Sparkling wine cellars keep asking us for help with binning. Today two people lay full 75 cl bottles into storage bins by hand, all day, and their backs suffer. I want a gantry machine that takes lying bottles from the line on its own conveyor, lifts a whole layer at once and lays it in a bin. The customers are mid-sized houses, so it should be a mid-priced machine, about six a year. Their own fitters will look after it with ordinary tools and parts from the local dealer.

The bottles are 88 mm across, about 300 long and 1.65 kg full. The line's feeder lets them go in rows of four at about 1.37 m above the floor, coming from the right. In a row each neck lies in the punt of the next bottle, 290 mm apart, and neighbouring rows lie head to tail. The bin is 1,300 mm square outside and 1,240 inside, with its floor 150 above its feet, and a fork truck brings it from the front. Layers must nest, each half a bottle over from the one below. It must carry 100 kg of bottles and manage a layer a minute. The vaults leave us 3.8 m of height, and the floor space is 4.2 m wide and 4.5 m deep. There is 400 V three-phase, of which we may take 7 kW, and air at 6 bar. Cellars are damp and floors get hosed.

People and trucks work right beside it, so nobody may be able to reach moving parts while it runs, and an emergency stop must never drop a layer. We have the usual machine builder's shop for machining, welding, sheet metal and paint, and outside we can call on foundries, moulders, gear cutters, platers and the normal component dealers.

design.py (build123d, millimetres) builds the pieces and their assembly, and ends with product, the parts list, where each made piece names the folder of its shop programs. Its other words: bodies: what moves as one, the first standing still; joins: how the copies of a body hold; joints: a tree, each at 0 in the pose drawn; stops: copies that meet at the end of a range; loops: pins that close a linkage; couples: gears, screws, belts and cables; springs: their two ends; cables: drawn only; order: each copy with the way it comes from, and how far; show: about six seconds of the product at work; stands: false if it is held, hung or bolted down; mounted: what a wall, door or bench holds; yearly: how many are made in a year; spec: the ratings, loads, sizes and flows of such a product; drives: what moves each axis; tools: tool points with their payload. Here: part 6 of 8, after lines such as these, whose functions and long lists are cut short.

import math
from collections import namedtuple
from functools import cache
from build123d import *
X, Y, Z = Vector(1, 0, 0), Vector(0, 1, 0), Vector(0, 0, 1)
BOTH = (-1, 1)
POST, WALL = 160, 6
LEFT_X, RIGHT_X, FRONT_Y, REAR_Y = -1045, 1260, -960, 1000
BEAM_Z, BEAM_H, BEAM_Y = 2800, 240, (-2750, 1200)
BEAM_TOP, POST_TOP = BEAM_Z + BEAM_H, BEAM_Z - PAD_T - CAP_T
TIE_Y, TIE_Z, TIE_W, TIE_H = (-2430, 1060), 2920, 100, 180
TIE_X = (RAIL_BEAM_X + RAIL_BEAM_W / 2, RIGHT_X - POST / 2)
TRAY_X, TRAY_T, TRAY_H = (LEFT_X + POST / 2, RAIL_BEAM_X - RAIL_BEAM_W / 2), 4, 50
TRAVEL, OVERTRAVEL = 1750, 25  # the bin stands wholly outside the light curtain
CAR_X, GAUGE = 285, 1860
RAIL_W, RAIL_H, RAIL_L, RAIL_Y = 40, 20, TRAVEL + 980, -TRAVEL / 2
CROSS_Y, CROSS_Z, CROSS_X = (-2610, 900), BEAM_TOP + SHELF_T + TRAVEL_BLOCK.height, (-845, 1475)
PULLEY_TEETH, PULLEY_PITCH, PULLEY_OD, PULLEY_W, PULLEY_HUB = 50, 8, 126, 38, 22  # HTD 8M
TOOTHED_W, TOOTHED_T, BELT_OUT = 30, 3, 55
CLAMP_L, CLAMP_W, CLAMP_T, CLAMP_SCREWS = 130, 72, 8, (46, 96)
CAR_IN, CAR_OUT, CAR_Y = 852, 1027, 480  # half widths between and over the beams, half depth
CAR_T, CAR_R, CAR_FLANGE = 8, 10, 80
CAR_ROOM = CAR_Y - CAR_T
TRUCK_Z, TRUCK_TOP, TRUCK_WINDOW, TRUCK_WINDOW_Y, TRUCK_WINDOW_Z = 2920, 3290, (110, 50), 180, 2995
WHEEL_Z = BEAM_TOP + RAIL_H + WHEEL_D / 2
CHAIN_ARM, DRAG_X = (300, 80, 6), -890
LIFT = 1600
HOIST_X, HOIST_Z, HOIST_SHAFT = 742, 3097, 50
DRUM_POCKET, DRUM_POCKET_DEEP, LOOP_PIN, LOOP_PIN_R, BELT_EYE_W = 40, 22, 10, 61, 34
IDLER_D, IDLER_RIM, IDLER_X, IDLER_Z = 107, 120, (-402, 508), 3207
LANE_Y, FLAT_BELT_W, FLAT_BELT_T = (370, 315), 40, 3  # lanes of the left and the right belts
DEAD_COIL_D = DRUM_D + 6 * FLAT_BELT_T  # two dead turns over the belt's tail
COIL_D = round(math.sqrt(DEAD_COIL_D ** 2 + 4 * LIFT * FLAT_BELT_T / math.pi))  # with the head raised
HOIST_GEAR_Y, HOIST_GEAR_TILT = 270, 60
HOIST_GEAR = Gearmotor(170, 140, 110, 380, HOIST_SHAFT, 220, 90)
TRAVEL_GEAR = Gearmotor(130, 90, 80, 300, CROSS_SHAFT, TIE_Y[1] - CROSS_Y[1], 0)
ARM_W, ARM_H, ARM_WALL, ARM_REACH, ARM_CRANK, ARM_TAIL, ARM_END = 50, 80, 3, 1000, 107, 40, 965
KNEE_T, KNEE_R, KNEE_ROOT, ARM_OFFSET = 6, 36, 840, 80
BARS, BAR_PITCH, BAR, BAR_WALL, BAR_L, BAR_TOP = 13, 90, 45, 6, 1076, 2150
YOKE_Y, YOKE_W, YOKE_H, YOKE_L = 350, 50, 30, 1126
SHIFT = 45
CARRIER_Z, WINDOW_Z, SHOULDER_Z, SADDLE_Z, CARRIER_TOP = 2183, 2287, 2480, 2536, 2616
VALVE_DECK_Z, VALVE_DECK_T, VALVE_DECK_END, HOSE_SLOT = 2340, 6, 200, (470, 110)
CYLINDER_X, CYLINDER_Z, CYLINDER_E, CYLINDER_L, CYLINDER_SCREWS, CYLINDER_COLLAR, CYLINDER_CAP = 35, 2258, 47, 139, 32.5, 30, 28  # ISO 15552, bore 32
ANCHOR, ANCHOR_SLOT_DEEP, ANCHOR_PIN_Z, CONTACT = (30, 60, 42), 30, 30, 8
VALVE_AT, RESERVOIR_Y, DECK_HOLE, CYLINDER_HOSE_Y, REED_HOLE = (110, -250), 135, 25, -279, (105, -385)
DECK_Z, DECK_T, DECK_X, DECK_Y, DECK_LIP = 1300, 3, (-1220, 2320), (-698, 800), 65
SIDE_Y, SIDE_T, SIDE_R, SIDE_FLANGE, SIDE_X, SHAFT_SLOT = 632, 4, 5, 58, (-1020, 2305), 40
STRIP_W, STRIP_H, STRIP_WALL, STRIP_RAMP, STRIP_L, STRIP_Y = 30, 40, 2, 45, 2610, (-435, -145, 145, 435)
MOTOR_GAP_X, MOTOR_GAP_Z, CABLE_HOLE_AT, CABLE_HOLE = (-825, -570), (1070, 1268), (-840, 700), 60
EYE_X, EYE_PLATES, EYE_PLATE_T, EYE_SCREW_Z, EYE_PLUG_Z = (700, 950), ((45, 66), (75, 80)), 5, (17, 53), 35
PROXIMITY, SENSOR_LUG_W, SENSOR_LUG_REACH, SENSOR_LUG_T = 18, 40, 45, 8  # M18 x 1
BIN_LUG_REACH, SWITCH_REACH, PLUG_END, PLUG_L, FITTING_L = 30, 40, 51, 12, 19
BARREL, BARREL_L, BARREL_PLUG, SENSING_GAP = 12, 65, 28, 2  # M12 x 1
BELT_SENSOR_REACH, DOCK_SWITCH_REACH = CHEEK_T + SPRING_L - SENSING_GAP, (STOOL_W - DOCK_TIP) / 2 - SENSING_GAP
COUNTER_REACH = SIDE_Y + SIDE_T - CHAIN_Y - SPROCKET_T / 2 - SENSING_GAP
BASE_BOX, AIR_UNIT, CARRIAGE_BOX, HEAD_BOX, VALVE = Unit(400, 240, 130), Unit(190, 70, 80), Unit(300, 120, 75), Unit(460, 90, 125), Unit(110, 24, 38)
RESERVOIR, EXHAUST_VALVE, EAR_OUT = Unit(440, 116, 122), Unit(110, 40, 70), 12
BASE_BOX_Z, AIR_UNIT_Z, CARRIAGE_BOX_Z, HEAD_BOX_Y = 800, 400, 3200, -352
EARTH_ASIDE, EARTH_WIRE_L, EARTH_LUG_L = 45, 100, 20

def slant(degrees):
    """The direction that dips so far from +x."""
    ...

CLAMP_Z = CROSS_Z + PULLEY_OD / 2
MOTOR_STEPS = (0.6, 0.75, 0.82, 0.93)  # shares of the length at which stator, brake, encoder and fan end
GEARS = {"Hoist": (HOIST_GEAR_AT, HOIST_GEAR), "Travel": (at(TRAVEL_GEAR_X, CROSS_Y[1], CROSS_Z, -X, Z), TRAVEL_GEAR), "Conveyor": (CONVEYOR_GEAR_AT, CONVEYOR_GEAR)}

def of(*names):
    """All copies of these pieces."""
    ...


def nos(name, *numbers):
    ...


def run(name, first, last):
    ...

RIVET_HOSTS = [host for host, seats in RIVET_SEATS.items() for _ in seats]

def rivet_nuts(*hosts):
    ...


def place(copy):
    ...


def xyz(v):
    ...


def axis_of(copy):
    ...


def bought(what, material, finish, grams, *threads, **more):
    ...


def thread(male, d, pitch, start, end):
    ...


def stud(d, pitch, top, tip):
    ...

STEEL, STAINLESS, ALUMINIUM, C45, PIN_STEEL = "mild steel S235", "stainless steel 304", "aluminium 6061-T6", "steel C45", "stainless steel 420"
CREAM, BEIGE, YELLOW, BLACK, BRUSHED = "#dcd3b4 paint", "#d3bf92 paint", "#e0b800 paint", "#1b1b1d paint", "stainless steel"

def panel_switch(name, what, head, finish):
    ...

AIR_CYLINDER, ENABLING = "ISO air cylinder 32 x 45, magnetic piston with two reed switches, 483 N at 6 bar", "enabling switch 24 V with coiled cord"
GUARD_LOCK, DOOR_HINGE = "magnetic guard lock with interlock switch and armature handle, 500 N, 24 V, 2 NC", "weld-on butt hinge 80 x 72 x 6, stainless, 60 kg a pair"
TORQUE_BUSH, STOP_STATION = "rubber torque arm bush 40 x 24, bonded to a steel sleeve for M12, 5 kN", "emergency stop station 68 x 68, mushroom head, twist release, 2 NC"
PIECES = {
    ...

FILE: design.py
    "Slat counter": bought("inductive proximity switch M12 x 1, long barrel, 4 mm range, 24 V, with lock nut and angled M12 plug", "brass", "nickel", 45, stud(BARREL, 1, 0, -COUNTER_REACH)),
    "Bin sensor": bought("photoelectric distance sensor M18 x 1, 24 V, with lock nut and M12 plug", "brass", "nickel", 60, stud(PROXIMITY, 1, 0, -9)),
    "Photo eye": bought("photoelectric sensor 24 V, M12 plug", "zinc", "black plastic", 70, *[thread(False, 5, 0.8, (0, z, 0), (0, z, 9)) for z in EYE_SCREW_Z]),
    "Light curtain": bought("safety light curtain stick 2500, type 4, 14 mm resolution, 24 V 5 W", "aluminium", "anodised aluminium", 2600),
    "Guard switch": bought(GUARD_LOCK, "zinc", "grey paint", 800),
    "Door catch": bought(GUARD_LOCK, "steel", "grey paint", 700),
    **{name: bought(DOOR_HINGE, STAINLESS, BRUSHED, 150) for name in ("Hinge frame leaf", "Hinge door leaf")},
    **{name: bought("inductive safety switch M12 x 1, long barrel, 4 mm range on all metals, 24 V, with lock nut and angled M12 plug", "brass", "nickel", 45, stud(BARREL, 1, 0, -reach))
       for name, reach in (("Belt sensor", BELT_SENSOR_REACH), ("Dock switch", DOCK_SWITCH_REACH))},
    "Enabling switch": bought(ENABLING, "PA6", "black plastic", 160),
    "Coiled cord": bought(ENABLING, "rubber", "black rubber", 140),
    "Grommet": bought("rubber grommet for a 60 mm hole", "rubber EPDM", "black rubber", 12),
    "Deck grommet": bought("rubber grommet for a 25 mm hole", "rubber EPDM", "black rubber", 5),
    **panel_switch("Emergency stop", "emergency stop button 22 mm, mushroom head, twist release, 2 NC", "head", "red plastic"),
    "Stop station base": bought(STOP_STATION, "ABS", "grey plastic", 71),
    "Stop station lid": bought(STOP_STATION, "ABS", "yellow plastic", 54),
    "Stop station head": bought(STOP_STATION, "PA6", "red plastic", 14),
    **panel_switch("Key switch", "key switch 22 mm for set-up mode, 24 V, 1 NO and 1 NC", "key", "nickel"),
}


def gear_fixed(name):
    return [f"{name} {part}-1" for part in ("gear case", "motor", "brake", "encoder", "fan cowl")]


def gear_all(name):
    return gear_fixed(name) + [f"{name} {part}-1" for part in ("gear output", "layshaft", "rotor")]


TRAVEL_BEARING, CONVEYOR_BEARING = ("Travel pillow block", "Travel pillow block ring", "Travel grub screw"), ("Pillow block", "Pillow block ring", "Grub screw")


def locked(hub, bearing, block):
    """The set screws and bearing rings that turn with a shaft, from their first numbers."""
    return nos("Hub set screw", hub, hub + 1) + nos(bearing[1], block, block + 1) + nos(bearing[2], block, block + 1)


def arm_steel(k):
    return [f"Guide arm-{k}", *of("Knee stop plate", "Knee plate")[2 * k - 2:2 * k], *run("Pivot sleeve", 2 * k - 1, 2 * k)]


ARM_NAMES = ("front upper arm", "front lower arm", "rear upper arm", "rear lower arm")
SHEAVE_COPIES = of("Wheel", "Idler")
SHEAVE_NAMES = [copy.lower().replace("-", " ") for copy in SHEAVE_COPIES]

BODIES = {
    "portal": of("Front left post"),
    "door": [*of("Door lock stile", "Door hinge stile", "Door rail", "Door pane", "Hinge door leaf", "Door catch", "Door catch screw"), *run("Pane tab", 9, 16), *run("Pane clamp", 9, 16),
             *rivet_nuts("Door lock stile-1")],
    "carriage": [*of("Carriage front", "Carriage rear", "Left truck web", "Right truck web", "Left truck hood", "Right truck hood", "Outrigger tube", "Bridge tube", "Bridge stool",
                     "Drag chain arm", "Axle boss", "Wheel axle", "Left idler axle", "Right idler axle", "Ball bearing inner", "Axle circlip", "Wheel axle bolt, thread lock", "Idler axle bolt", "Roller bracket",
                     "Roller bracket bolt", "Roller stud", "Belt bracket", "Belt bracket bolt, thread lock", "Belt clamp plate", "Belt clamp bolt", "Hanger", "Hanger top plate", "Hanger foot",
                     "Hanger bolt", "Apron", "Apron screw, thread lock", "Bearing flange", "Bearing hub", "Flange bolt", "Hoist bearing outer", "Hoist torque arm", "Dock socket", "Socket bolt",
                     "Carriage terminal box", "Bin sensor lug", "Bin sensor", "Dock switch", "Sensor lug", "Side roller plate", "Roller nut", "Belt tooth plate", "Flange nut", "Socket nut", "Hub circlip"),
                 *rivet_nuts(*of("Hanger foot")), *gear_fixed("Hoist"), "Torque bolt-1", *nos("Pivot lug", 1, 2, 5, 6), "Lug tie-1", *nos("Pivot pin", 1, 3), *nos("Pin circlip", 1, 3),
                 "Torque bush-1", "Torque bush sleeve-1", "Proximity switch-5", *nos("Box screw", 5, 6), "Earth lug-2", "Earth screw-2"],
    "head": [*of("Carrier plate", "Left carrier channel", "Right carrier channel", "Carrier tube", "Box tube", "Valve deck", "Deck grommet", "Contact spring", "Cylinder plate", "Shift cylinder",
                 "Cylinder screw", "Cylinder fitting", "Manifold", "Ejector", "Ejector screw", "Manifold fitting", "Port plug",
                 "Rail block", "Rail block pad", "Rail block screw", "Dock tube", "Dock pin", "Head terminal box", "Shift valve", "Exhaust valve", "Air reservoir", "Belt sensor"),
             *nos("Pivot lug", 3, 4, 7, 8), "Lug tie-2", *nos("Pivot pin", 2, 4), *nos("Pin circlip", 2, 4), *run("Box screw", 7, 14)],
    "cup grid": of("Yoke", "Profile rail", "Profile rail screw", "Cup bar", "Bar screw", "Bar fitting", "End block", "Tie rod", "Tie rod washer", "Dome nut", "Suction cup",
                   "Cup screw", "Shift cylinder rod", "Rod coupler", "Push rod", "Push lug", "Push rod bolt"),
    **{name: arm_steel(k) + run("Pivot bush", 4 * k - 3, 4 * k) + ([f"Knee pin-{k // 2 + 1}", f"Pin circlip-{k // 2 + 5}"] if k % 2 else []) + of("Knee stop")[k - 1:k]
       for k, name in enumerate(ARM_NAMES, 1)},
    **{f"anchor {k}": [f"{name}-{k}" for name in ("Belt anchor", "Anchor pin", "Anchor nut", "Anchor screw", "Anchor lock nut", "Anchor washer", "Anchor tube", "Spring sleeve",
                                                    "Spring seat", "Levelling nut")] for k in range(1, 5)},
    "hoist shaft": of("Hoist shaft", "Hoist key", "Hoist gear key", "Drum", "Drum set screw", "Drum pin", "Lift belt", "Hoist bearing inner", "Adapter sleeve",
                      "Adapter nut", "Hoist gear output") + ["Grub screw-5"],
    "return shaft": ["Return shaft-1", *nos("Travel key", 1, 2), *nos("Travel pulley", 1, 2), *locked(1, TRAVEL_BEARING, 1)],
    "travel shaft": ["Travel shaft-1", *nos("Travel key", 3, 4), "Travel gear key-1", *nos("Travel pulley", 3, 4), *locked(3, TRAVEL_BEARING, 3), "Travel gear output-1", "Grub screw-6"],
    "tail shaft": ["Tail shaft-1", *nos("Conveyor key", 3, 4), *nos("Sprocket", 3, 4), *locked(7, CONVEYOR_BEARING, 1)],

    "conveyor": ["Conveyor shaft-1", *nos("Conveyor key", 1, 2), "Gear key-1", *nos("Sprocket", 1, 2), *locked(5, CONVEYOR_BEARING, 3), "Conveyor gear output-1", "Grub screw-7"],
    **{f"{name.lower()} {part}": [f"{name} {part}-1"] for name in GEARS for part in ("layshaft", "rotor")},
    **{name: [SHEAVE_COPIES[k - 1], f"Ball bearing outer-{k}", f"Bore circlip-{k}", *of("Wheel tyre")[k - 1:k]] for k, name in enumerate(SHEAVE_NAMES, 1)},
    **{f"roller {k}": [copy] for k, copy in enumerate(of("Roller"), 1)},
}


def weld(base, *copies):
    return [[copy, base, "weld"] for copy in copies]


def paired(first, second, kind):
    return [[a, b, kind] for a, b in zip(first, second, strict=True)]


def twice(copies):
    return [copy for copy in copies for _ in BOTH]


LEFT_UPRIGHTS = ["Guard upright-1", "Interlock upright-1", "Guard upright-2"]
REAR_UPRIGHTS = ["Bolted upright-1", "Guard upright-3", "Guard upright-4", "Bolted upright-2"]
OPENINGS = [of("Left guard bar") + LEFT_UPRIGHTS[:2], of("Door rail", "Door lock stile", "Door hinge stile"), *[of("Rear guard bar") + REAR_UPRIGHTS[k:k + 2] for k in (0, 2)],
            nos("Low guard bar", 1, 2) + nos("Low guard post", 2, 3), nos("Low guard bar", 3, 4) + nos("Low guard post", 5, 6), of("Low cross bar") + nos("Low guard post", 3, 6)]

# Painted steel is MAG fillet welded, stainless steel TIG welded, and the one to the other with 309L filler.
JOINS = [
    *paired(of("Foot plate", "Post cap"), 2 * of("Front left post", "Front right post", "Rear left post", "Rear right post"), "weld"),
    *paired(of("Gusset", "Gusset"), of("Rear left post", "Rear right post") + nos("Post cap", 3, 4), "weld"),
    *weld("Left beam-1", *nos("Beam pad", 1, 3), *nos("Beam end plate", 1, 2), *of("Beam spacer", "Cable tray")),
    *weld("Inner beam-1", *of("Inner beam end plate", "Beam spacer", "Cable tray"), *nos("Tie pad", 1, 3), "Keeper strip-1", *nos("Buffer stop", 1, 2), "Return shelf-1", "Travel shelf-1"),
    *weld("Right beam-1", *nos("Beam pad", 2, 4), *nos("Beam end plate", 3, 4), *nos("Tie pad", 2, 4), "Keeper strip-2", *nos("Buffer stop", 3, 4), "Return shelf-2", "Travel shelf-2",
          *of("Switch bracket")),
    *paired(of("Tie plate"), twice(of("Cross tie")), "weld"), *weld("Cross tie-2", "Travel torque arm-1"),
    *weld("Yellow column-1", "Column foot-1", "Column top plate-1"), ["Edge strip-1", "Yellow column-1", "glue"],
    *[join for face in of("Carriage front", "Carriage rear") for join in weld(face, *of("Left truck web", "Right truck web", "Left truck hood", "Right truck hood", "Bridge tube"))],
    *weld("Left truck hood-1", "Left truck web-1", "Drag chain arm-1"), *weld("Right truck hood-1", "Right truck web-1", "Outrigger tube-1", *of("Side roller plate")),
    *weld("Right truck web-1", "Hoist torque arm-1", *of("Side roller plate")),
    *weld("Bridge tube-1", "Pivot lug-1", "Pivot lug-2"), *paired(of("Bridge stool"), nos("Bridge tube", 2, 3), "weld"), *weld("Bridge stool-2", "Pivot lug-5", "Pivot lug-6"),
    *weld("Carriage front-1", *nos("Axle boss", 1, 3)), *weld("Carriage rear-1", *nos("Axle boss", 2, 4), "Sensor lug-1"), *weld("Hanger foot-2", "Bin sensor lug-1"),
    *paired(of("Bearing hub"), of("Bearing flange"), "weld"), *paired(of("Hanger top plate", "Hanger foot"), of("Hanger", "Hanger"), "weld"),
    *paired(of("Knee stop plate", "Knee plate"), twice(of("Guide arm")), "weld"), *weld("Knee stop-1", *of("Knee stop plate")),
    *paired(of("Pivot sleeve")[::2], of("Guide arm"), "weld"), *paired(of("Knee stop plate", "Knee plate"), twice(of("Pivot sleeve")[1::2]), "weld"),
    *[join for side in of("Left carrier channel", "Right carrier channel") for join in weld(side, *of("Carrier plate", "Carrier tube", "Box tube", "Valve deck"))],
    *weld("Left carrier channel-1", "Pivot lug-3", "Pivot lug-4"), *weld("Carrier tube-1", "Pivot lug-7", "Pivot lug-8", "Dock tube-1"),
    *weld("Lug tie-1", "Bridge tube-1", "Pivot lug-1", "Pivot lug-2"), *weld("Lug tie-2", "Left carrier channel-1", "Pivot lug-3", "Pivot lug-4"),
    *weld("Dock tube-1", "Dock pin-1"), *weld("Valve deck-1", "Cylinder plate-1"), *weld("Yoke-1", "Push lug-1"),
    *paired(of("Rail block pad"), twice(of("Left carrier channel", "Right carrier channel")), "weld"),
    *paired(of("Leg foot"), of("Leg"), "weld"), *weld("Base tube-1", *run("Leg", 1, 4), *of("Bearer")), *weld("Base tube-2", *run("Leg", 5, 8), *of("Bearer")),
    *paired(of("Sill", "Sill"), nos("Leg", 1, 2, 3, 5, 6, 7, 2, 3, 4, 6, 7, 8), "weld"),
    *weld("Front conveyor side-1", *of("Rung"), "Tail shelf-1", "Bearing shelf-1"), *weld("Rear conveyor side-1", *of("Rung"), "Tail shelf-2", "Bearing shelf-2"),
    *paired(of("Jack lug"), of("Return shelf", "Tail shelf"), "weld"), *weld("Bearing shelf-2", "Conveyor torque arm-1"),
    *paired(of("Runner foot"), twice(of("Bin runner")), "weld"), *paired(of("Bin guide", "Bin stop"), 2 * of("Bin runner"), "weld"),
    *weld("Front deck-1", "Left deck end-1", "Right deck end-1", "Side guide-1"), *weld("Rear deck-1", "Left deck end-1", "Right deck end-1", "Side guide-2"),
    *weld("Infeed ramp-1", *of("Side guide", "Right deck end")),
    *[join for k, strip in enumerate(of("Wear strip")) for join in weld(strip, *(of("Rung")[::2] if k < len(STRIP_Y) else nos("Bearer", 2, 4, 6)))],
    *weld("Sloping cover-1", "Front cover end-1", "Rear cover end-1"),
    *[join for k in (1, 2) for join in weld(f"Centering wall-{k}", "Left centering wall-1", "Right centering lip-1", f"Centering band-{k}")],
    *paired(of("Centering foot"), twice(of("Centering band")), "weld"),
    *[join for bar in of("Left guard bar") for join in weld(bar, *LEFT_UPRIGHTS)], *paired(of("Guard wing"), LEFT_UPRIGHTS[::2], "weld"),
    *[join for rail in of("Door rail") for join in weld(rail, *of("Door lock stile", "Door hinge stile"))],
    *weld("Door hinge stile-1", *of("Hinge door leaf")), *weld("Guard upright-2", *of("Hinge frame leaf")),
    *[join for bar in of("Low cross bar") for join in weld(bar, *nos("Low guard post", 3, 6))], *weld("Sensor rail-1", "Sensor bar-1"),
    *[join for bar in of("Rear guard bar") for join in weld(bar, *REAR_UPRIGHTS)], *weld("Rear guard bar-2", *of("Guard lifting eye")),
    *paired(twice(of("Low guard bar")), nos("Low guard post", 2, 3, 2, 3, 5, 6, 5, 6), "weld"), *paired(of("Low guard post"), nos("Guard foot", 1, 1, 2, 3, 3, 4), "weld"),
    *weld("Low guard post-4", *of("Return bar")), *weld("Return upright-1", *of("Return bar")),
    *paired(of("Guard strip"), nos("Low guard bar", 1, 3), "weld"), *weld("Infeed filler-1", "Low cross bar-1", "Low guard post-6"),
    *paired(of("Pane tab"), [member for opening in OPENINGS for member in twice(opening)], "weld"),
    *paired(of("Narrow sensor plate", "Wide sensor plate"), of("Sensor rod"), "weld"), ["Cable membrane-1", "Middle panel-1", "glue"],
    *paired(of("Ball bearing outer"), SHEAVE_COPIES, "press"), *paired(of("Wheel tyre"), of("Wheel"), "glue"), *paired(of("Pivot bush"), twice(of("Pivot sleeve")), "press"),
    *paired(of("Drum pin"), of("Drum"), "press"), *paired(of("Rivet nut"), RIVET_HOSTS, "crimp"),
    *paired(of("Torque bush"), [f"{name} gear case-1" for name in GEARS], "press"),
    # The slotted nut drives each hoist bearing 0.4 up its sleeve, which shuts the sleeve on the shaft and leaves 0.03 of the bearing's clearance.
    *paired(of("Adapter sleeve"), twice(of("Hoist shaft")), "clamp"),
]


def spin(name, on, copy, way=None, **more):
    """A hinge that has the name of the body that it turns, on the axis of a copy."""
    return {"name": name, "type": "hinge", "on": on, "moves": name, "at": xyz(place(copy).position), "axis": xyz(way if way is not None else axis_of(copy)), **more}


PULLEY_R = PULLEY_TEETH * PULLEY_PITCH / math.tau
JOINTS = [
    {"name": "travel", "type": "slide", "on": "portal", "moves": "carriage", "at": [CAR_X, 0, WHEEL_Z], "axis": [0, -1, 0], "range": [-OVERTRAVEL, TRAVEL + OVERTRAVEL]},
    # The head hangs on four belts; the two folding guides, at right angles, keep it level and on a plumb line.
    # The whole stroke is free over the bin; over the conveyor the head lands on the bottles.
    {"name": "hoist", "type": "slide", "on": "carriage", "moves": "head", "at": [0, 0, CARRIER_TOP], "axis": [0, 0, -1], "range": [-OVERTRAVEL, LIFT + OVERTRAVEL], "after": {"travel": TRAVEL}},
    {"name": "row shift", "type": "slide", "on": "head", "moves": "cup grid", "at": [0, -YOKE_Y, CYLINDER_Z], "axis": [-1, 0, 0], "range": [0, SHIFT]},
    spin("door", "portal", "Hinge frame leaf-1", -Z, range=[0, 180], holds_by="hand"),  # shut, the guard lock's magnet holds it
    spin("conveyor", "portal", "Conveyor shaft-1", -Y), spin("tail shaft", "portal", "Tail shaft-1", -Y),
    spin("travel shaft", "portal", "Travel shaft-1", X), spin("return shaft", "portal", "Return shaft-1", X), spin("hoist shaft", "carriage", "Hoist shaft-1", Y),
    *[spin(f"{name.lower()} {part}", "carriage" if name == "Hoist" else "portal", f"{name} {part}-1", way) for name, way in zip(GEARS, (Y, X, -Y)) for part in ("layshaft", "rotor")],
    spin(ARM_NAMES[0], "carriage", "Pivot sleeve-1"), spin(ARM_NAMES[1], ARM_NAMES[0], "Pivot sleeve-4"),
    spin(ARM_NAMES[2], "carriage", "Pivot sleeve-5"), spin(ARM_NAMES[3], ARM_NAMES[2], "Pivot sleeve-8"),
    *[{**spin(f"anchor {k}", "head", copy, -Z), "type": "slide", "range": [0, CONTACT], "holds_by": "load"} for k, copy in enumerate(of("Belt anchor"), 1)],
    *[spin(name, "carriage", copy) for name, copy in zip(SHEAVE_NAMES, SHEAVE_COPIES)],
    *[spin(f"roller {k}", "carriage", copy) for k, copy in enumerate(of("Roller"), 1)],
]

COUPLES = [
    # The coils grow by a tenth over the stroke; this is their mean
    {"follows": "hoist shaft", "drive": "hoist", "ratio": math.degrees(4 / (DEAD_COIL_D + COIL_D)), "cable": True},
    {"follows": "travel shaft", "drive": "travel", "ratio": math.degrees(1 / PULLEY_R), "cable": True},
    *[{"follows": "return shaft", "drive": "travel shaft", "between": nos("Travel pulley", k, k + 2), "belt": f"Travel belt-{k}"} for k in (1, 2)],
    *[{"follows": "tail shaft", "drive": "conveyor", "between": nos("Sprocket", k + 2, k), "belt": f"Conveyor chain-{k}"} for k in (1, 2)],
    *[{"follows": f"wheel {k}", "drive": "travel", "between": [f"Wheel tyre-{k}", f"Running rail-{(k + 1) // 2}"], "friction": True} for k in range(1, 5)],
    *[couple for name, shaft, second, first in (("Hoist", "hoist shaft", 5.333, 4.5), ("Travel", "travel shaft", 4, 3), ("Conveyor", "conveyor", 7.5, 8)) for couple in (
        {"follows": f"{name.lower()} layshaft", "drive": shaft, "ratio": -second, "between": [f"{name} layshaft-1", f"{name} gear output-1"], "unit": True},
        {"follows": f"{name.lower()} rotor", "drive": f"{name.lower()} layshaft", "ratio": -first, "between": [f"{name} rotor-1", f"{name} layshaft-1"], "unit": True})],
]


def put(copies, way=None, travel=0):
    """One step: copies that come from a direction."""
    step = {"put": [copies] if isinstance(copies, str) else list(copies)}
    return [step if way is None else {**step, "from": xyz(way), "travel": travel}]


def led(copies, *moves):
    """One step along several moves, listed from the place outward."""
    return [{**put(copies)[0], "path": [xyz(move) for move in moves]}]


def singly(copies, travel):
    """One step for each copy, along its own axis."""
    return [step for copy in copies for step in fit([copy], travel)]


def fit(copies, travel, local=Z):
    """Steps that bring the copies in along one of their own axes, those of one direction together."""
    ways = {}
    for copy in copies:
        way = (place(copy) * Pos(local)).position - place(copy).position
        ways.setdefault(tuple(xyz(way)), []).append(copy)
    return [step for way, alike in ways.items() for step in put(alike, way, travel)]


def aside(name, steps, *moves):
    """A group that is built aside and then brought in."""
    return [{"group": name, "steps": steps}] + (put("@" + name, moves[0].normalized(), moves[0].length) if len(moves) == 1 else led("@" + name, *moves))


def wound(copies):
    return [{"put": copies, "in_place": "wound"}]


def bolt_pillows(first, last):
    """Bolts into the tapped shelves."""
    return fit(run("Pillow washer", 2 * first + 7, 2 * last + 8), 20) + fit(run("Pillow bolt", 2 * first - 1, 2 * last), 45)


def take_up_steps(k, out):
    """A block is bolted through its slotted shelf, and its jack bolt goes in with the lock nut on it."""
    jack = of("Jack bolt", "Tail jack bolt")[k - 1]
    return (fit(nos("Pillow washer", 2 * k - 1, 2 * k), 20) + fit(nos("Take-up bolt", 2 * k - 1, 2 * k), 70) + led(nos("Pillow washer", 2 * k + 15, 2 * k + 16), Z * -30, out)
            + led(nos("Take-up nut", 2 * k - 1, 2 * k), Z * -30, out) + aside(f"jack {k}", put(jack) + fit([f"Jack lock nut-{k}"], 30, -Z), axis_of(jack) * 40))


def pillow_pair(bearing, k, way):
    """Two pillow blocks slide on from the ends of their shaft and are locked to it."""
    first, second = [[f"{name}-{n}" for name in bearing[:2]] for n in (k, k + 1)]
    return put(first, -way, 200) + put(second, way, 200) + fit(nos(bearing[2], k, k + 1), 30)


def hub_pair(name, k, screw, way):
    """Two pulleys or sprockets slide onto their keys and are locked there."""
    return put(f"{name}-{k}", -way, 260) + put(f"{name}-{k + 1}", way, 260) + fit(nos("Hub set screw", screw, screw + 1), 80)


def gear_steps(name, move):
    """A gearmotor gets its rubber bush and is brought in."""
    k = list(GEARS).index(name) + 1
    return aside(f"{name.lower()} gearmotor", put(gear_all(name)) + fit([f"Torque bush-{k}", f"Torque bush sleeve-{k}"], 45, -Z), move)


def roller_steps(k, travel):
    return fit([f"Roller stud-{k}", f"Roller-{k}"], travel)


def anchor_steps(k):
    """The clevis with its screw and tube comes from above, the spring and its seat from below."""
    upper = put(f"Belt anchor-{k}") + fit([f"Anchor screw-{k}"], 165) + fit([f"Anchor pin-{k}"], 80) + fit([f"Anchor nut-{k}"], 20)
    upper += [step for name in ("Anchor lock nut", "Anchor washer", "Anchor tube") for step in put(f"{name}-{k}", -Z, 110)]
    return aside(f"clevis {k}", upper, Z * 100) + [step for name in ("Contact spring", "Spring sleeve", "Spring seat", "Levelling nut") for step in put(f"{name}-{k}", -Z, 90)]


def sheave_steps(k):
    way = axis_of(SHEAVE_COPIES[k - 1])
    wheel = put(SHEAVE_COPIES[k - 1]) + put([f"Ball bearing inner-{k}", f"Ball bearing outer-{k}"], way, 60) + fit([f"Bore circlip-{k}"], 30) + fit(of("Wheel tyre")[k - 1:k], 50)
    return put(f"Axle circlip-{2 * k - 1}", way, 200) + aside(SHEAVE_NAMES[k - 1], wheel, way * 200) + put(f"Axle circlip-{2 * k}", way, 200)


def arm_steps(k):
    tube_copy, first, second, *sleeves = arm_steel(k)
    return put(tube_copy) + fit([first], 20) + fit([second], 20, -Z) + fit(sleeves, 90) + fit(of("Knee stop")[k - 1:k], 100) + fit(run("Pivot bush", 4 * k - 3, 4 * k), 30)


def drum_steps(k, s):
    return fit([f"Hoist key-{k}"], 15) + put(f"Drum-{k}", Y * s, 250) + fit([f"Drum set screw-{k}"], 70) + wound([f"Lift belt-{k}"]) + put(f"Drum pin-{k}", Y * s, 55)


def guard_tabs(first, last):
    return fit(run("Pane tab", 8 * first - 7, 8 * last), 40, -Z)


def stop_steps(k, panel, ground):
    """A stop button goes through its ground plate and a panel."""
    out = axis_of(f"Emergency stop body-{k}")
    return (put(panel) + put(ground, out, 10) + put([f"Emergency stop body-{k}", f"Emergency stop head-{k}"], out, 20) + put(f"Emergency stop nut-{k}", -out, 20)
            + put(f"Emergency stop contacts-{k}", -out, 20))


def bar_steps(k):
    cups = of("Suction cup")[4 * k - 4:4 * k]
    return (put(of("Cup bar")[k - 1]) + fit(run("End block", 2 * k - 1, 2 * k), 20, -Z) + fit([f"Tie rod-{k}"], 1150) + fit(run("Tie rod washer", 2 * k - 1, 2 * k), 20)
            + fit(run("Dome nut", 2 * k - 1, 2 * k), 20) + fit(cups, 20, -Z) + fit(of("Cup screw")[8 * k - 8:8 * k], 110) + fit([f"Bar fitting-{k}"], 15))


BASE_STEPS = (put("Base tube-1") + put(of("Bearer"), Y, 50) + put("Base tube-2", Y, 50) + put(of("Leg"), X, 100) + put(of("Leg foot"), X, 200) + put(of("Sill"), Y, 80)
              + put(nos("Wear strip", 5, 6), Z, 30) + fit(rivet_nuts(*of("Base tube", "Bearer", "Sill", "Leg")), 20))
CONVEYOR_STEPS = (
    put("Rear conveyor side-1") + put(of("Rung"), -Y, 30) + put("Front conveyor side-1", -Y, 30) + put(["Tail shelf-1", "Bearing shelf-1"], -Y, 70) + put(["Tail shelf-2", "Bearing shelf-2"], Y, 70)
    + put("Jack lug-3", -Y, 70) + put(["Jack lug-4", "Conveyor torque arm-1"], Y, 70) + put(run("Wear strip", 1, 4), Z, 50)
    + fit(rivet_nuts(*of("Front conveyor side", "Rear conveyor side")), 20)
    + aside("tail end", put("Tail shaft-1") + fit(nos("Conveyor key", 3, 4), 20) + hub_pair("Sprocket", 3, 7, Y) + pillow_pair(CONVEYOR_BEARING, 1, Y), X * 400)
    + aside("drive end", put("Conveyor shaft-1") + fit(nos("Conveyor key", 1, 2), 20) + hub_pair("Sprocket", 1, 5, Y) + pillow_pair(CONVEYOR_BEARING, 3, Y), X * -320)
    + [step for k, s in enumerate(BOTH, 3) for step in bolt_pillows(k, k) + take_up_steps(k, Y * s * 100)] + fit(of("Slat"), 250) + wound(of("Conveyor chain"))
    + fit(of("Slat counter"), 80) + fit(["Gear key-1"], 15) + gear_steps("Conveyor", Y * 120) + fit(["Torque bolt-3", "Grub screw-7"], 35))
DECK_STEPS = (
    aside("deck", put("Front deck-1") + put(of("Left deck end", "Right deck end"), Y, 20) + put("Rear deck-1", Y, 20) + put(of("Side guide"), Z, 20)
          + put("Infeed ramp-1", Z, 60) + fit(rivet_nuts("Rear deck-1"), 20), Z * 150) + fit(rivet_nuts("Front deck-1"), 20) + fit(of("Deck screw"), 25)
    + fit(["Earth lug-3"], 20) + fit(of("Base earth screw"), 25)
    + aside("control panel", stop_steps(1, "Left panel-1", "Control plate-1") + put(of("Key switch body", "Key switch key"), -Y, 20) + put(of("Key switch nut"), Y, 20)
            + put(of("Key switch contacts"), Y, 20), Y * -80)
    + aside("slotted panel", put("Middle panel-1") + put("Cable membrane-1", Y, 10), Y * -30) + aside("infeed panel", stop_steps(3, "Right panel-1", "Stop plate-2"), Y * -80)
    + put("Seam strip-1", -Y, 30) + fit(of("Front panel screw"), 30)
    + put(of("Drive panel", "Rear panel"), Y, 320) + put("Grommet-1", Y, 20) + put("Rear closure-1", Z, 120) + fit(of("Rear panel screw"), 30)
    + aside("door panel", stop_steps(2, "Left end panel-1", "Stop plate-1"), X * -80) + put("End panel-1", X, 80) + fit(of("End panel screw"), 30)
    + aside("cover", put("Sloping cover-1") + put("Front cover end-1", -Y, 20) + put("Rear cover end-1", Y, 20) + fit(of("Cover skirt"), 100, -Z) + fit(of("Skirt bar"), 100, -Z)
            + fit(of("Skirt screw"), 20), Z * 60) + fit(of("Cover screw"), 30)
    + aside("centering frame", put("Centering wall-1") + put(of("Left centering wall", "Right centering lip"), Y, 80) + put("Centering wall-2", Y, 80) + put(of("Centering band"), -Z, 50)
            + fit(of("Centering foot"), 70, Y), Z * 100) + fit(of("Centering foot screw"), 30)
    + aside("eye rail", put("Sensor rail-1") + put("Sensor bar-1", -Y, 30), Y * -20) + fit(of("Sensor rail screw"), 40) + fit(of("Rod holder"), 30) + fit(of("Holder screw"), 50)
    + [step for k, sheet in enumerate(of("Narrow sensor plate", "Wide sensor plate"), 1) for step in aside(
        f"photo eye {k}", put(f"Sensor rod-{k}") + put(sheet, Z, 10) + fit([f"Photo eye-{k}"], 20) + fit(run("Photo eye screw", 2 * k - 1, 2 * k), 15), Z * 120)]
    + fit(of("Holder set screw"), 20))
PORTAL_STEPS = (
    [step for k, copy in enumerate(of("Front left post", "Front right post", "Rear left post", "Rear right post"), 1) for step in aside(
        f"post {k}", put(copy) + put(f"Foot plate-{k}", -Z, 20) + put(f"Post cap-{k}", Z, 20) + fit(of("Gusset")[k - 3:k - 2] if k > 2 else [], 100, X), Y * (400 if k > 2 else -400))]
    + aside("left girder", put("Inner beam-1") + put("Keeper strip-1", -X, 20) + put(nos("Tie pad", 1, 3), X, 20) + put(nos("Buffer stop", 1, 2) + ["Return shelf-1", "Travel shelf-1"], Z, 20)
            + put("Jack lug-1", Z, 30) + put(of("Inner beam end plate"), Z, 250) + put(of("Beam spacer"), -X, 40) + put("Left beam-1", -X, 20) + put("Cable tray-1", -Z, 60)
            + put(nos("Beam pad", 1, 3), -Z, 20) + put(nos("Beam end plate", 1, 2), Z, 250), Z * 100)
    + aside("right girder", put("Right beam-1") + put(["Keeper strip-2", *of("Switch bracket")], X, 40) + put(nos("Tie pad", 2, 4), -X, 20)
            + put(nos("Buffer stop", 3, 4) + ["Return shelf-2", "Travel shelf-2"], Z, 20) + put("Jack lug-2", Z, 30) + put(nos("Beam pad", 2, 4), -Z, 20) + put(nos("Beam end plate", 3, 4), Z, 250), Z * 100)
    + [step for k in range(4) for j in (1, 2) for step in led(nos("Cap bolt", 4 * k + j, 4 * k + j + 2), Z * -300, X * 300 * (-1) ** (k + 1))]
    + aside("front tie", put("Cross tie-1") + fit(nos("Tie plate", 1, 2), 20, -Z), Z * 350)
    + aside("rear tie", put("Cross tie-2") + fit(nos("Tie plate", 3, 4), 20, -Z) + put("Travel torque arm-1", Z, 20), Z * 350) + fit(of("Tie bolt"), 40)
    + put(of("Running rail"), Z, 120) + fit(of("Rail screw"), 40) + fit(run("Proximity switch", 1, 4), 30))
CARRIAGE_STEPS = (
    put("Carriage front-1")
    + aside("left truck", put("Left truck web-1") + put("Left truck hood-1", Z, 220) + put("Drag chain arm-1", Z, 20), Y * 100)
    + aside("right truck", put("Right truck web-1") + put("Right truck hood-1", Z, 220) + put(of("Side roller plate"), -Z, 170) + put("Outrigger tube-1", X, 20)
            + put("Hoist torque arm-1", -X, 90), Y * 100)
    + put(of("Bridge tube"), Y, 100) + put("Carriage rear-1", Y, 100) + fit(of("Axle boss"), 100) + put([*of("Bridge stool"), "Lug tie-1"], -Z, 150) + put(nos("Pivot lug", 1, 2, 5, 6) + of("Sensor lug"), -Z, 180)
    + [step for k in range(5, 9) for step in roller_steps(k, 180) + led(f"Roller nut-{k}", Z * 20, Y * 60, Z * -200)]
    + [step for k in range(1, 5) for step in aside(f"wheel set {k}", put(f"Wheel axle-{k}") + sheave_steps(k), Z * -350)] + fit(of("Wheel axle bolt, thread lock"), 35)
    + aside("left idlers", put("Left idler axle-1") + sheave_steps(5) + sheave_steps(6), Z * 200)
    + aside("right idlers", put("Right idler axle-1") + sheave_steps(7) + sheave_steps(8), Z * 200) + fit(of("Idler axle bolt"), 35)
    + gear_steps("Hoist", Z * -400) + led("Torque bolt-1", Y * -50, Z * 200) + aside("keyed shaft", put("Hoist shaft-1") + fit(["Hoist gear key-1"], 15), Y * 1100)
    + fit(["Grub screw-5"], 35) + drum_steps(2, -1) + drum_steps(1, -1) + drum_steps(3, 1) + drum_steps(4, 1)
    + [step for k, s in enumerate(BOTH, 1) for step in aside(f"flange {k}", put(f"Bearing flange-{k}") + fit([f"Bearing hub-{k}"], 20), Y * s * 70)] + fit(of("Flange bolt"), 45)
    + [step for nut in of("Flange nut") for step in led(nut, axis_of(nut) * 100, Z * math.copysign(400, place(nut).position.Z - HOIST_Z))]
    + fit(of("Adapter sleeve"), 50) + fit(of("Hoist bearing inner", "Hoist bearing outer"), 50) + fit(of("Hub circlip"), 20) + fit(of("Adapter nut"), 20)
    + fit(of("Dock socket"), 140) + fit(of("Socket bolt"), 60) + [step for s, nut in zip(BOTH, of("Socket nut")) for step in led(nut, Z * 20, Y * s * 70, Z * -200)]
    + fit(["Proximity switch-5"], 20) + [step for copy in of("Dock switch") for step in led(copy, axis_of(copy) * 70, Z * -200)]
    + put("Carriage terminal box-1", Z, 200) + led(nos("Box screw", 5, 6), X * 110, Z * 200) + fit(["Earth lug-2"], 20) + fit(["Earth screw-2"], 20))
TRAVEL_STEPS = (
    [step for k in range(1, 5) for step in aside(f"roller set {k}", put(f"Roller bracket-{k}") + roller_steps(k, 30) + fit([f"Roller nut-{k}"], 15), axis_of(f"Roller bracket-{k}") * 30, Z * 400)]
    + fit(of("Roller bracket bolt"), 40) + fit(of("Belt bracket"), 30, X) + fit(of("Belt bracket bolt, thread lock"), 25) + put(of("Belt tooth plate"), Z, 40)
    + aside("return end", put("Return shaft-1") + pillow_pair(TRAVEL_BEARING, 1, X) + fit(nos("Travel key", 1, 2), 15) + hub_pair("Travel pulley", 1, 1, X), Z * 300)
    + aside("travel drive", put("Travel shaft-1") + fit(["Travel gear key-1"], 15) + gear_steps("Travel", X * 900) + pillow_pair(TRAVEL_BEARING, 3, X)
            + fit(nos("Travel key", 3, 4), 15) + hub_pair("Travel pulley", 3, 3, X), Z * 300)
    + bolt_pillows(1, 2) + take_up_steps(1, Y * -300) + take_up_steps(2, Y * -300) + fit(["Torque bolt-2", "Grub screw-6"], 35) + wound(of("Travel belt"))
    + put(of("Belt clamp plate"), Z, 40) + fit(of("Belt clamp bolt"), 35))
GRID_STEPS = (
    put("Yoke-1") + put("Push lug-1", Z, 20) + [step for k in range(1, BARS + 1) for step in aside(f"bar {k}", bar_steps(k), Z * -200)] + put("Yoke-2", Z, 120) + fit(of("Bar screw"), 45)
    + put(of("Profile rail"), Z, 100) + fit(of("Profile rail screw"), 30) + put(nos("Rail block", 1, 2), -X, 250) + put(nos("Rail block", 3, 4), X, 250))
END_PORT_COPIES = ("Port plug-1", "Manifold fitting-13", "Port plug-2", "Port plug-3")
HEAD_STEPS = (
    put("Valve deck-1") + put("Cylinder plate-1", -Z, 20) + put("Left carrier channel-1", -X, 20) + put(of("Carrier tube", "Box tube"), Z, 150) + put("Right carrier channel-1", X, 20)
    + put("Carrier plate-1", -Y, 20) + put("Carrier plate-2", Y, 20) + put("Lug tie-2", Z, 20) + put([*nos("Pivot lug", 3, 4, 7, 8), "Dock tube-1"], Z, 100) + put("Dock pin-1", Z, 20)
    + put(of("Rail block pad"), -Z, 40) + put(of("Deck grommet"), Z, 20) + [step for k in range(1, 5) for step in anchor_steps(k)]
    + led(of("Shift cylinder", "Shift cylinder rod"), X * 55, Z * -120) + fit(of("Cylinder screw"), 70) + fit(of("Rod coupler"), 30) + fit(of("Push rod"), 30) + fit(of("Cylinder fitting"), 15)
    + [step for k, end in enumerate(END_PORT_COPIES, 1) for step in aside(f"manifold {k}", put(f"Manifold-{k}") + fit(run("Manifold fitting", 3 * k - 2, 3 * k) + [end], 15), Z * 60)]
    + put(of("Ejector"), Z, 300) + fit(of("Ejector screw"), 55)
    + put(of("Head terminal box", "Shift valve", "Exhaust valve"), Z, 300) + fit(of("Air reservoir"), 200)
    + fit(nos("Box screw", 7, 8, 9, 10, 13, 14), 360) + fit(nos("Box screw", 11, 12), 200) + fit(of("Belt sensor"), 80)
    + aside("grid", GRID_STEPS, Z * -150) + led(run("Rail block screw", 1, 8), Z * 20, X * -250) + led(run("Rail block screw", 9, 16), Z * 20, X * 250) + fit(of("Push rod bolt"), 30))
GUIDE_STEPS = (
    aside("front guide", arm_steps(1) + aside("front forearm", arm_steps(2), Y * 30) + fit(["Knee pin-1"], 170, -Z) + fit(["Pin circlip-5"], 15), Z * -300)
    + aside("rear guide", arm_steps(3) + aside("rear forearm", arm_steps(4), X * -30) + fit(["Knee pin-2"], 170, -Z) + fit(["Pin circlip-6"], 15), Z * -300)
    + led("Pivot pin-1", Y * -110, Z * -400) + led("Pivot pin-3", X * 110, Z * -400) + fit(nos("Pin circlip", 1, 3), 15))
DOOR_STEPS = (
    put("Door lock stile-1") + put(of("Door rail"), Y, 20) + put("Door hinge stile-1", Y, 20) + guard_tabs(2, 2)
    + [step for k in (1, 2) for step in put([f"Hinge door leaf-{k}", f"Hinge frame leaf-{k}"], -X, 20)] + fit(rivet_nuts("Door lock stile-1"), 20)
    + fit(of("Door pane"), 60) + fit(run("Pane clamp", 9, 16), 40) + fit(of("Door catch"), 20) + fit(of("Door catch screw"), 60))
LOW_GUARD_STEPS = [
    put(f"Low guard post-{3 * k - 1}") + put(run("Low guard bar", 2 * k - 1, 2 * k), X, 20) + put(f"Low guard post-{3 * k}", X, 20) + put(f"Guard strip-{k}", -Z, 60)
    + put(run("Guard foot", 2 * k - 1, 2 * k), -Z, 20) + put(f"Low guard post-{3 * k - 2}", -X, 80) + guard_tabs(k + 4, k + 4) for k in (1, 2)]
GUARD_STEPS = (
    aside("left guard", put("Left guard bar-1") + put(LEFT_UPRIGHTS, Z, 20) + put("Left guard bar-2", Z, 20) + put("Guard wing-1", -Y, 20) + put("Guard wing-2", Y, 20) + guard_tabs(1, 1)
          + fit(rivet_nuts("Interlock upright-1"), 20) + fit(of("Guard switch"), 40) + fit(of("Guard switch screw"), 50) + aside("door leaf", DOOR_STEPS, X * -100)
          + fit(of("Left pane"), 260) + fit(run("Pane clamp", 1, 8), 40), X * -350) + fit(of("Wing screw"), 20)
    + aside("rear guard", put("Rear guard bar-1") + put(REAR_UPRIGHTS[::2], Z, 20) + put(REAR_UPRIGHTS[1::2], Y, 50) + put("Rear guard bar-2", Z, 20) + guard_tabs(3, 4)
            + put(of("Guard lifting eye"), Z, 20) + fit(of("Guard standoff"), 10, -Z), Y * 250) + fit(of("Guard bolt"), 85)
    + led("Wide rear pane-1", Y * -200, X * 450, Z * 1800) + led("Narrow rear pane-1", Y * -200, Z * 1800) + led(run("Pane clamp", 17, 24), Y * -200, X * 450, Z * 1800)
    + led(run("Pane clamp", 25, 32), Y * -200, Z * 1800)
    + aside("low guard", LOW_GUARD_STEPS[1] + put(of("Return bar"), -X, 40) + put("Return upright-1", -X, 50) + put(of("Low cross bar"), -Y, 20) + put("Infeed filler-1", X, 80)
            + aside("low guard front", LOW_GUARD_STEPS[0], Y * -40) + guard_tabs(7, 7) + put("Low pane-1", -Y, 40) + led("Low pane-2", Y * -100, Z * 900) + fit(run("Pane clamp", 33, 40), 40)
            + fit(run("Pane clamp", 41, 48), 100) + fit(of("End pane"), 100) + fit(run("Pane clamp", 49, 56), 100), Z * 150, X * 1200) + singly(of("Guard foot screw"), 30)
    + [step for s, copy in zip(BOTH, of("Post filler")) for step in led(copy, X * 20, Y * s * 500)] + fit(of("Filler screw"), 20))
FITTING_STEPS = (
    fit(of("Light curtain", "Connector box", "Air service unit") + ["Earth lug-1"], 40) + fit(of("Light curtain screw") + ["Earth screw-1"], 25) + fit(run("Box screw", 1, 4), 160)
    + put(of("Enabling switch", "Coiled cord"), X, 40) + fit(of("Enabling switch screw"), 25)
    + aside("column", put("Yellow column-1") + put("Column foot-1", -Z, 20) + put("Column top plate-1", Z, 20) + put("Edge strip-1", X, 150), X * -300) + fit(of("Column bolt"), 25)
    + fit(of("Stop station base", "Post screw"), 30) + fit(of("Stop station screw"), 40) + fit(of("Stop station lid", "Stop station head"), 30)
    + [step for k, s in enumerate(BOTH, 1) for step in aside(f"bin stand {k}", put(f"Bin runner-{k}") + put(nos("Runner foot", 2 * k - 1, 2 * k), -Z, 20) + put(f"Bin guide-{k}", X * s, 80)
                                                           + put(f"Bin stop-{k}", Y, 20), Y * -1800)])

ORDER = (
    BASE_STEPS + aside("pocket conveyor", CONVEYOR_STEPS, Z * 200) + fit(of("Conveyor side bolt"), 25) + DECK_STEPS + PORTAL_STEPS + GUARD_STEPS
    + [step for k in range(1, 5) for step in fit([f"Buffer stud-{k}", f"Buffer-{k}"], 45)]
    + aside("carriage", CARRIAGE_STEPS, Z * 500) + TRAVEL_STEPS + GUIDE_STEPS
    + aside("head", HEAD_STEPS, Z * -370, Y * -TRAVEL) + fit(nos("Pivot pin", 2, 4), 110, -Z) + fit(nos("Pin circlip", 2, 4), 15)
    + [step for k in (1, 2) for step in aside(f"hanger {k}", put(f"Hanger-{k}") + put(f"Hanger top plate-{k}", Z, 10) + put(f"Hanger foot-{k}", -Z, 10) + fit(rivet_nuts(f"Hanger foot-{k}"), 20)
                                                    + fit(of("Bin sensor lug")[:k - 1], 20, Y) + fit(of("Bin sensor")[:k - 1], 20), Y * -300)]
    + [step for k, shift in ((1, 10), (3, 70)) for step in led(nos("Hanger bolt", k, k + 1), Z * 60, Y * 120 + X * shift, Z * 450)] + put("Apron-1", -Y, 200) + fit(of("Apron screw, thread lock"), 30) + FITTING_STEPS)


# ======== Cables, hoses and belts
# Each run is tied to the steel beside its plugs, at both ends of each guide arm and every 300 mm; the ties are left off

POWER, SIGNAL, BUS, SENSOR, CONDUIT, AIR, HOSE, EARTH, DRAG_CHAIN = 13, 8, 10, 5, 12, 12, 8, 4.5, 50  # diameters
DRAG_STRAIGHT, DRAG_Z = 300, (BEAM_Z + TRAY_T + DRAG_CHAIN / 2, TRUCK_TOP + CHAIN_ARM[2] + DRAG_CHAIN / 2)
BASE_BOX_TOP, BASE_BOX_SIDE = BASE_BOX_Z + BASE_BOX.length / 2, LEFT_X + BASE_BOX.width / 2
RISER_Y, BEHIND_Y, FLOOR_Z = REAR_Y + POST / 2 + 25, BEAM_Y[1] + 20, 45
CAR_BOX_X, CAR_BOX_END, CAR_BOX_TOP, CAR_BOX_FOOT = CAR_X - CAR_IN + CAR_T + 40, CARRIAGE_BOX.length / 2, CARRIAGE_BOX_Z + CARRIAGE_BOX.width / 2, CARRIAGE_BOX_Z - CARRIAGE_BOX.width / 2
KNEE_LOOP_R, KNEE_LOOP_AT = 125, 30  # the front guide's cables are tied where they cross its knee plate, and pass behind the knee stop, clear of the hoist motor
HEAD_BOX_BACK, HEAD_LOOM_Z = HEAD_BOX_Y + HEAD_BOX.width / 2, SADDLE_Z + 24
TANK_Y, TANK_Z = [RESERVOIR_Y + s * RESERVOIR.width / 2 for s in BOTH], VALVE_DECK_Z - RESERVOIR.height + RESERVOIR.width / 2
VALVE_TOP, EYE_DROP_X = VALVE_DECK_Z + VALVE_DECK_T + VALVE.height, (SIDE_X[0] - 60, SIDE_X[0] - 40)


def on(copy, x=0, y=0, z=0):
    """A point given in a copy's own coordinates."""
    return (place(copy) * Pos(x, y, z)).position


def mark(body, point, way):
    return [body, [round(c, 1) + 0.0 for c in point], [round(c, 3) + 0.0 for c in Vector(way).normalized()]]


def laid(body, d, *corners):
    """A run that is tied to one body, from corner to corner; bends have a radius of four diameters where there is room."""
    points = [Vector(corner) for corner in corners]
    marks = [mark(body, points[0], points[1] - points[0])]
    for a, b, c in zip(points, points[1:], points[2:]):
        room = min((b - a).length * (0.95 if a is points[0] else 0.49), (c - b).length * (0.95 if c is points[-1] else 0.49))
        back = min(room, 4 * d * max(0.5, math.tan(math.radians((b - a).get_angle(c - b) / 2))))
        marks += [mark(body, b - (b - a).normalized() * back, b - a), mark(body, b + (c - b).normalized() * back, c - b)]
    return marks + [mark(body, points[-1], points[-1] - points[-2])]


def cable(d, marks, finish="black rubber"):
    return {"d": d, "finish": finish, "through": marks}


def lead(body, d, *corners):
    return cable(d, laid(body, d, *corners))


def plug(copy, beyond):
    """The end of a round sensor's plug, and a point further along its axis."""
    return on(copy, z=PLUG_END), on(copy, z=PLUG_END + beyond)


def lift_belt(n):
    """From its coil, under the drum to the idler, and over that down to the anchor."""
    idler = on(f"Idler-{n}")
    drum = Vector(HOIST_X, idler.Y, HOIST_Z)
    drum_r, idler_r = (COIL_D - FLAT_BELT_T) / 2, (IDLER_D + FLAT_BELT_T) / 2
    across = (idler - drum).normalized().rotate(Axis.Y, -math.degrees(math.acos((drum_r + idler_r) / (idler - drum).length)))
    on_drum = [slant(HOIST_GEAR_TILT).rotate(Axis.Y, k * slant(HOIST_GEAR_TILT).get_angle(across) / 2) for k in range(3)]
    on_idler = [-across.rotate(Axis.Y, -k * across.get_angle(X) / 3) for k in range(4)]
    return cable(FLAT_BELT_T, [*[mark("carriage" if k else "hoist shaft", drum + r * drum_r, Y.cross(r)) for k, r in enumerate(on_drum)],
                               *[mark("carriage", idler + r * idler_r, r.cross(Y)) for r in on_idler],
                               mark("head", on(f"Belt anchor-{n}", z=ANCHOR[2] + 20), -Z), mark(f"anchor {n}", on(f"Belt anchor-{n}", z=ANCHOR_PIN_Z + LOOP_PIN / 2), -Z)], "#2f6b45 plastic")


def belt_cords(x):
    """The steel cords in a travel belt, which pull the carriage's clamp toward the driven pulley."""
    z = CLAMP_Z + TOOTHED_T / 2
    return cable(1, [mark("carriage", (x, CLAMP_L / 2, z), Y), mark("portal", (x, CROSS_Y[1] - 10, z), Y), mark("travel shaft", (x, CROSS_Y[1], z), Y)], "steel")


def to_carriage(d, lane, *start):
    """Up the rear left post, along the tray, through the drag chain and into the carriage's box."""
    x, over = LEFT_X + 45 + lane, BEAM_TOP + 25
    start = start or [(x, RISER_Y, BASE_BOX_TOP)]
    return cable(d, laid("portal", d, *start, (x, RISER_Y, POST_TOP - 300), (x, BEHIND_Y, POST_TOP - 60), (x, BEHIND_Y, over), (DRAG_X + lane, TIE_Y[1], over), (DRAG_X + lane, CROSS_Y[1], over),
                         (DRAG_X + lane, CROSS_Y[1], DRAG_Z[0]), (DRAG_X + lane, RAIL_Y - DRAG_STRAIGHT, DRAG_Z[0]))
                 + laid("carriage", d, (DRAG_X + lane, -DRAG_STRAIGHT, DRAG_Z[1]), (DRAG_X + lane, 110 - lane, DRAG_Z[1]), (CAR_BOX_X, 110 - lane, DRAG_Z[1]), (CAR_BOX_X, 110 - lane, CAR_BOX_TOP)))


def along_tie(lane):
    """The corners from the connector box, up the post and round the left girder to the back of the rear cross tie."""
    x, z = LEFT_X - 15 - 10 * lane, TIE_Z - 60 + 16 * lane
    return (x, RISER_Y, BASE_BOX_TOP), (x, RISER_Y, POST_TOP - 300), (x, BEHIND_Y + 16, POST_TOP - 60), (x, BEHIND_Y + 16, z), (TIE_X[0] + 60, BEHIND_Y + 16, z), (TIE_X[0] + 260, RISER_Y + 15, z)


def to_travel_motor(d, lane, x):
    *_, last = way = along_tie(lane)
    gland = on("Travel motor-1", TRAVEL_GEAR.radius + 25, TRAVEL_GEAR.radius / 2, MOTOR_STEPS[0] * TRAVEL_GEAR.length / 2 - x)
    return lead("portal", d, *way, (gland.X, *last[1:]), (gland.X, last[1], gland.Z), gland)


def to_travel_switch(k):
    """Down from the tie, behind the rear right post, and along the outside of the right beam."""
    *_, last = way = along_tie(k)
    tip, y, z, x = on(f"Proximity switch-{k + 1}", z=PLUG_END), RISER_Y - 18 + 6 * k, BEAM_Z + 60 - 8 * k, RIGHT_X + POST / 2 + 14
    return lead("portal", SENSOR, *way, (900 + 8 * k, *last[1:]), (900 + 8 * k, y, 2640), (1120, y, 2680), (x, y, 2680), (x, y, z), (x, tip.Y + 120, z), (tip.X, tip.Y, z), tip)


def along_carriage(lane):
    """The corners from the front end of the carriage's box, along the inside of its front to the right end."""
    x, y, z = CAR_BOX_X - 18 + 18 * lane, 28 - CAR_ROOM + 14 * lane, CAR_BOX_TOP - 14
    return (x, -CAR_BOX_END, z), (x, y, z), (1090 - 14 * lane, y, z)


def to_hoist_motor(d, lane, y):
    *_, last = way = along_carriage(lane)
    gland = on("Hoist motor-1", 0, HOIST_GEAR.radius + 45, MOTOR_STEPS[0] * HOIST_GEAR.length / 2 - y)
    return lead("carriage", d, *way, (last[0], gland.Y, last[2]), (last[0], gland.Y, gland.Z + 50), gland)


def through_guide(d, lane, *end):
    """From the carriage's box, inside both arms of the front guide and round its knee, to the head."""
    upper, lower = [[on(arm, -ARM_TAIL - 5, y, ARM_H / 2 - 11.5), on(arm, ARM_END + 10, y, KNEE_LOOP_R - ARM_CRANK)] for arm, y in (("Guide arm-1", lane), ("Guide arm-2", -lane))]
    x, y = CAR_BOX_X - 10, 30 - CAR_BOX_END + lane
    return cable(d, laid("carriage", d, (x, y, CAR_BOX_FOOT), (x, y, CAR_BOX_FOOT - 30), (x, upper[0].Y, CAR_BOX_FOOT - 90), (x, upper[0].Y, CAR_BOX_FOOT - 120))
                 + laid(ARM_NAMES[0], d, *upper) + [mark(ARM_NAMES[0], on("Guide arm-1", ARM_REACH, lane + ARM_OFFSET, -ARM_CRANK) + slant(-KNEE_LOOP_AT) * KNEE_LOOP_R, slant(90 - KNEE_LOOP_AT))]
                 + laid(ARM_NAMES[1], d, *lower[::-1]) + laid("head", d, lower[0] - X * 30, lower[0] - X * 80, *end))


def under_deck(d, k, *start):
    """Through the grommet in the rear panel, where eleven cables lie in a ring, into the side of the connector box."""
    x, z, _ = Vector(CABLE_HOLE_AT) + Vector(18, 0).rotate(Axis.Z, 360 / 11 * k)
    y = RISER_Y + 40 + x - CABLE_HOLE_AT[0]
    return lead("portal", d, *start, (x, DECK_Y[1] - 250, z), (x, y, z), (BASE_BOX_SIDE, y, z))


def earth_wire(body, copy, *corners):
    return cable(EARTH, laid(body, EARTH, on(copy, EARTH_LUG_L, 0, 3.5), on(copy, EARTH_LUG_L + 25, 0, 3.5), *corners), "#7fae1f plastic")


def from_floor(d, k, top):
    """Down a front post, and in under the front panels."""
    x = top.X - math.copysign(200, top.X)
    return under_deck(d, k, top, (top.X, top.Y, FLOOR_Z), (x, top.Y, FLOOR_Z), (x, 0, FLOOR_Z))
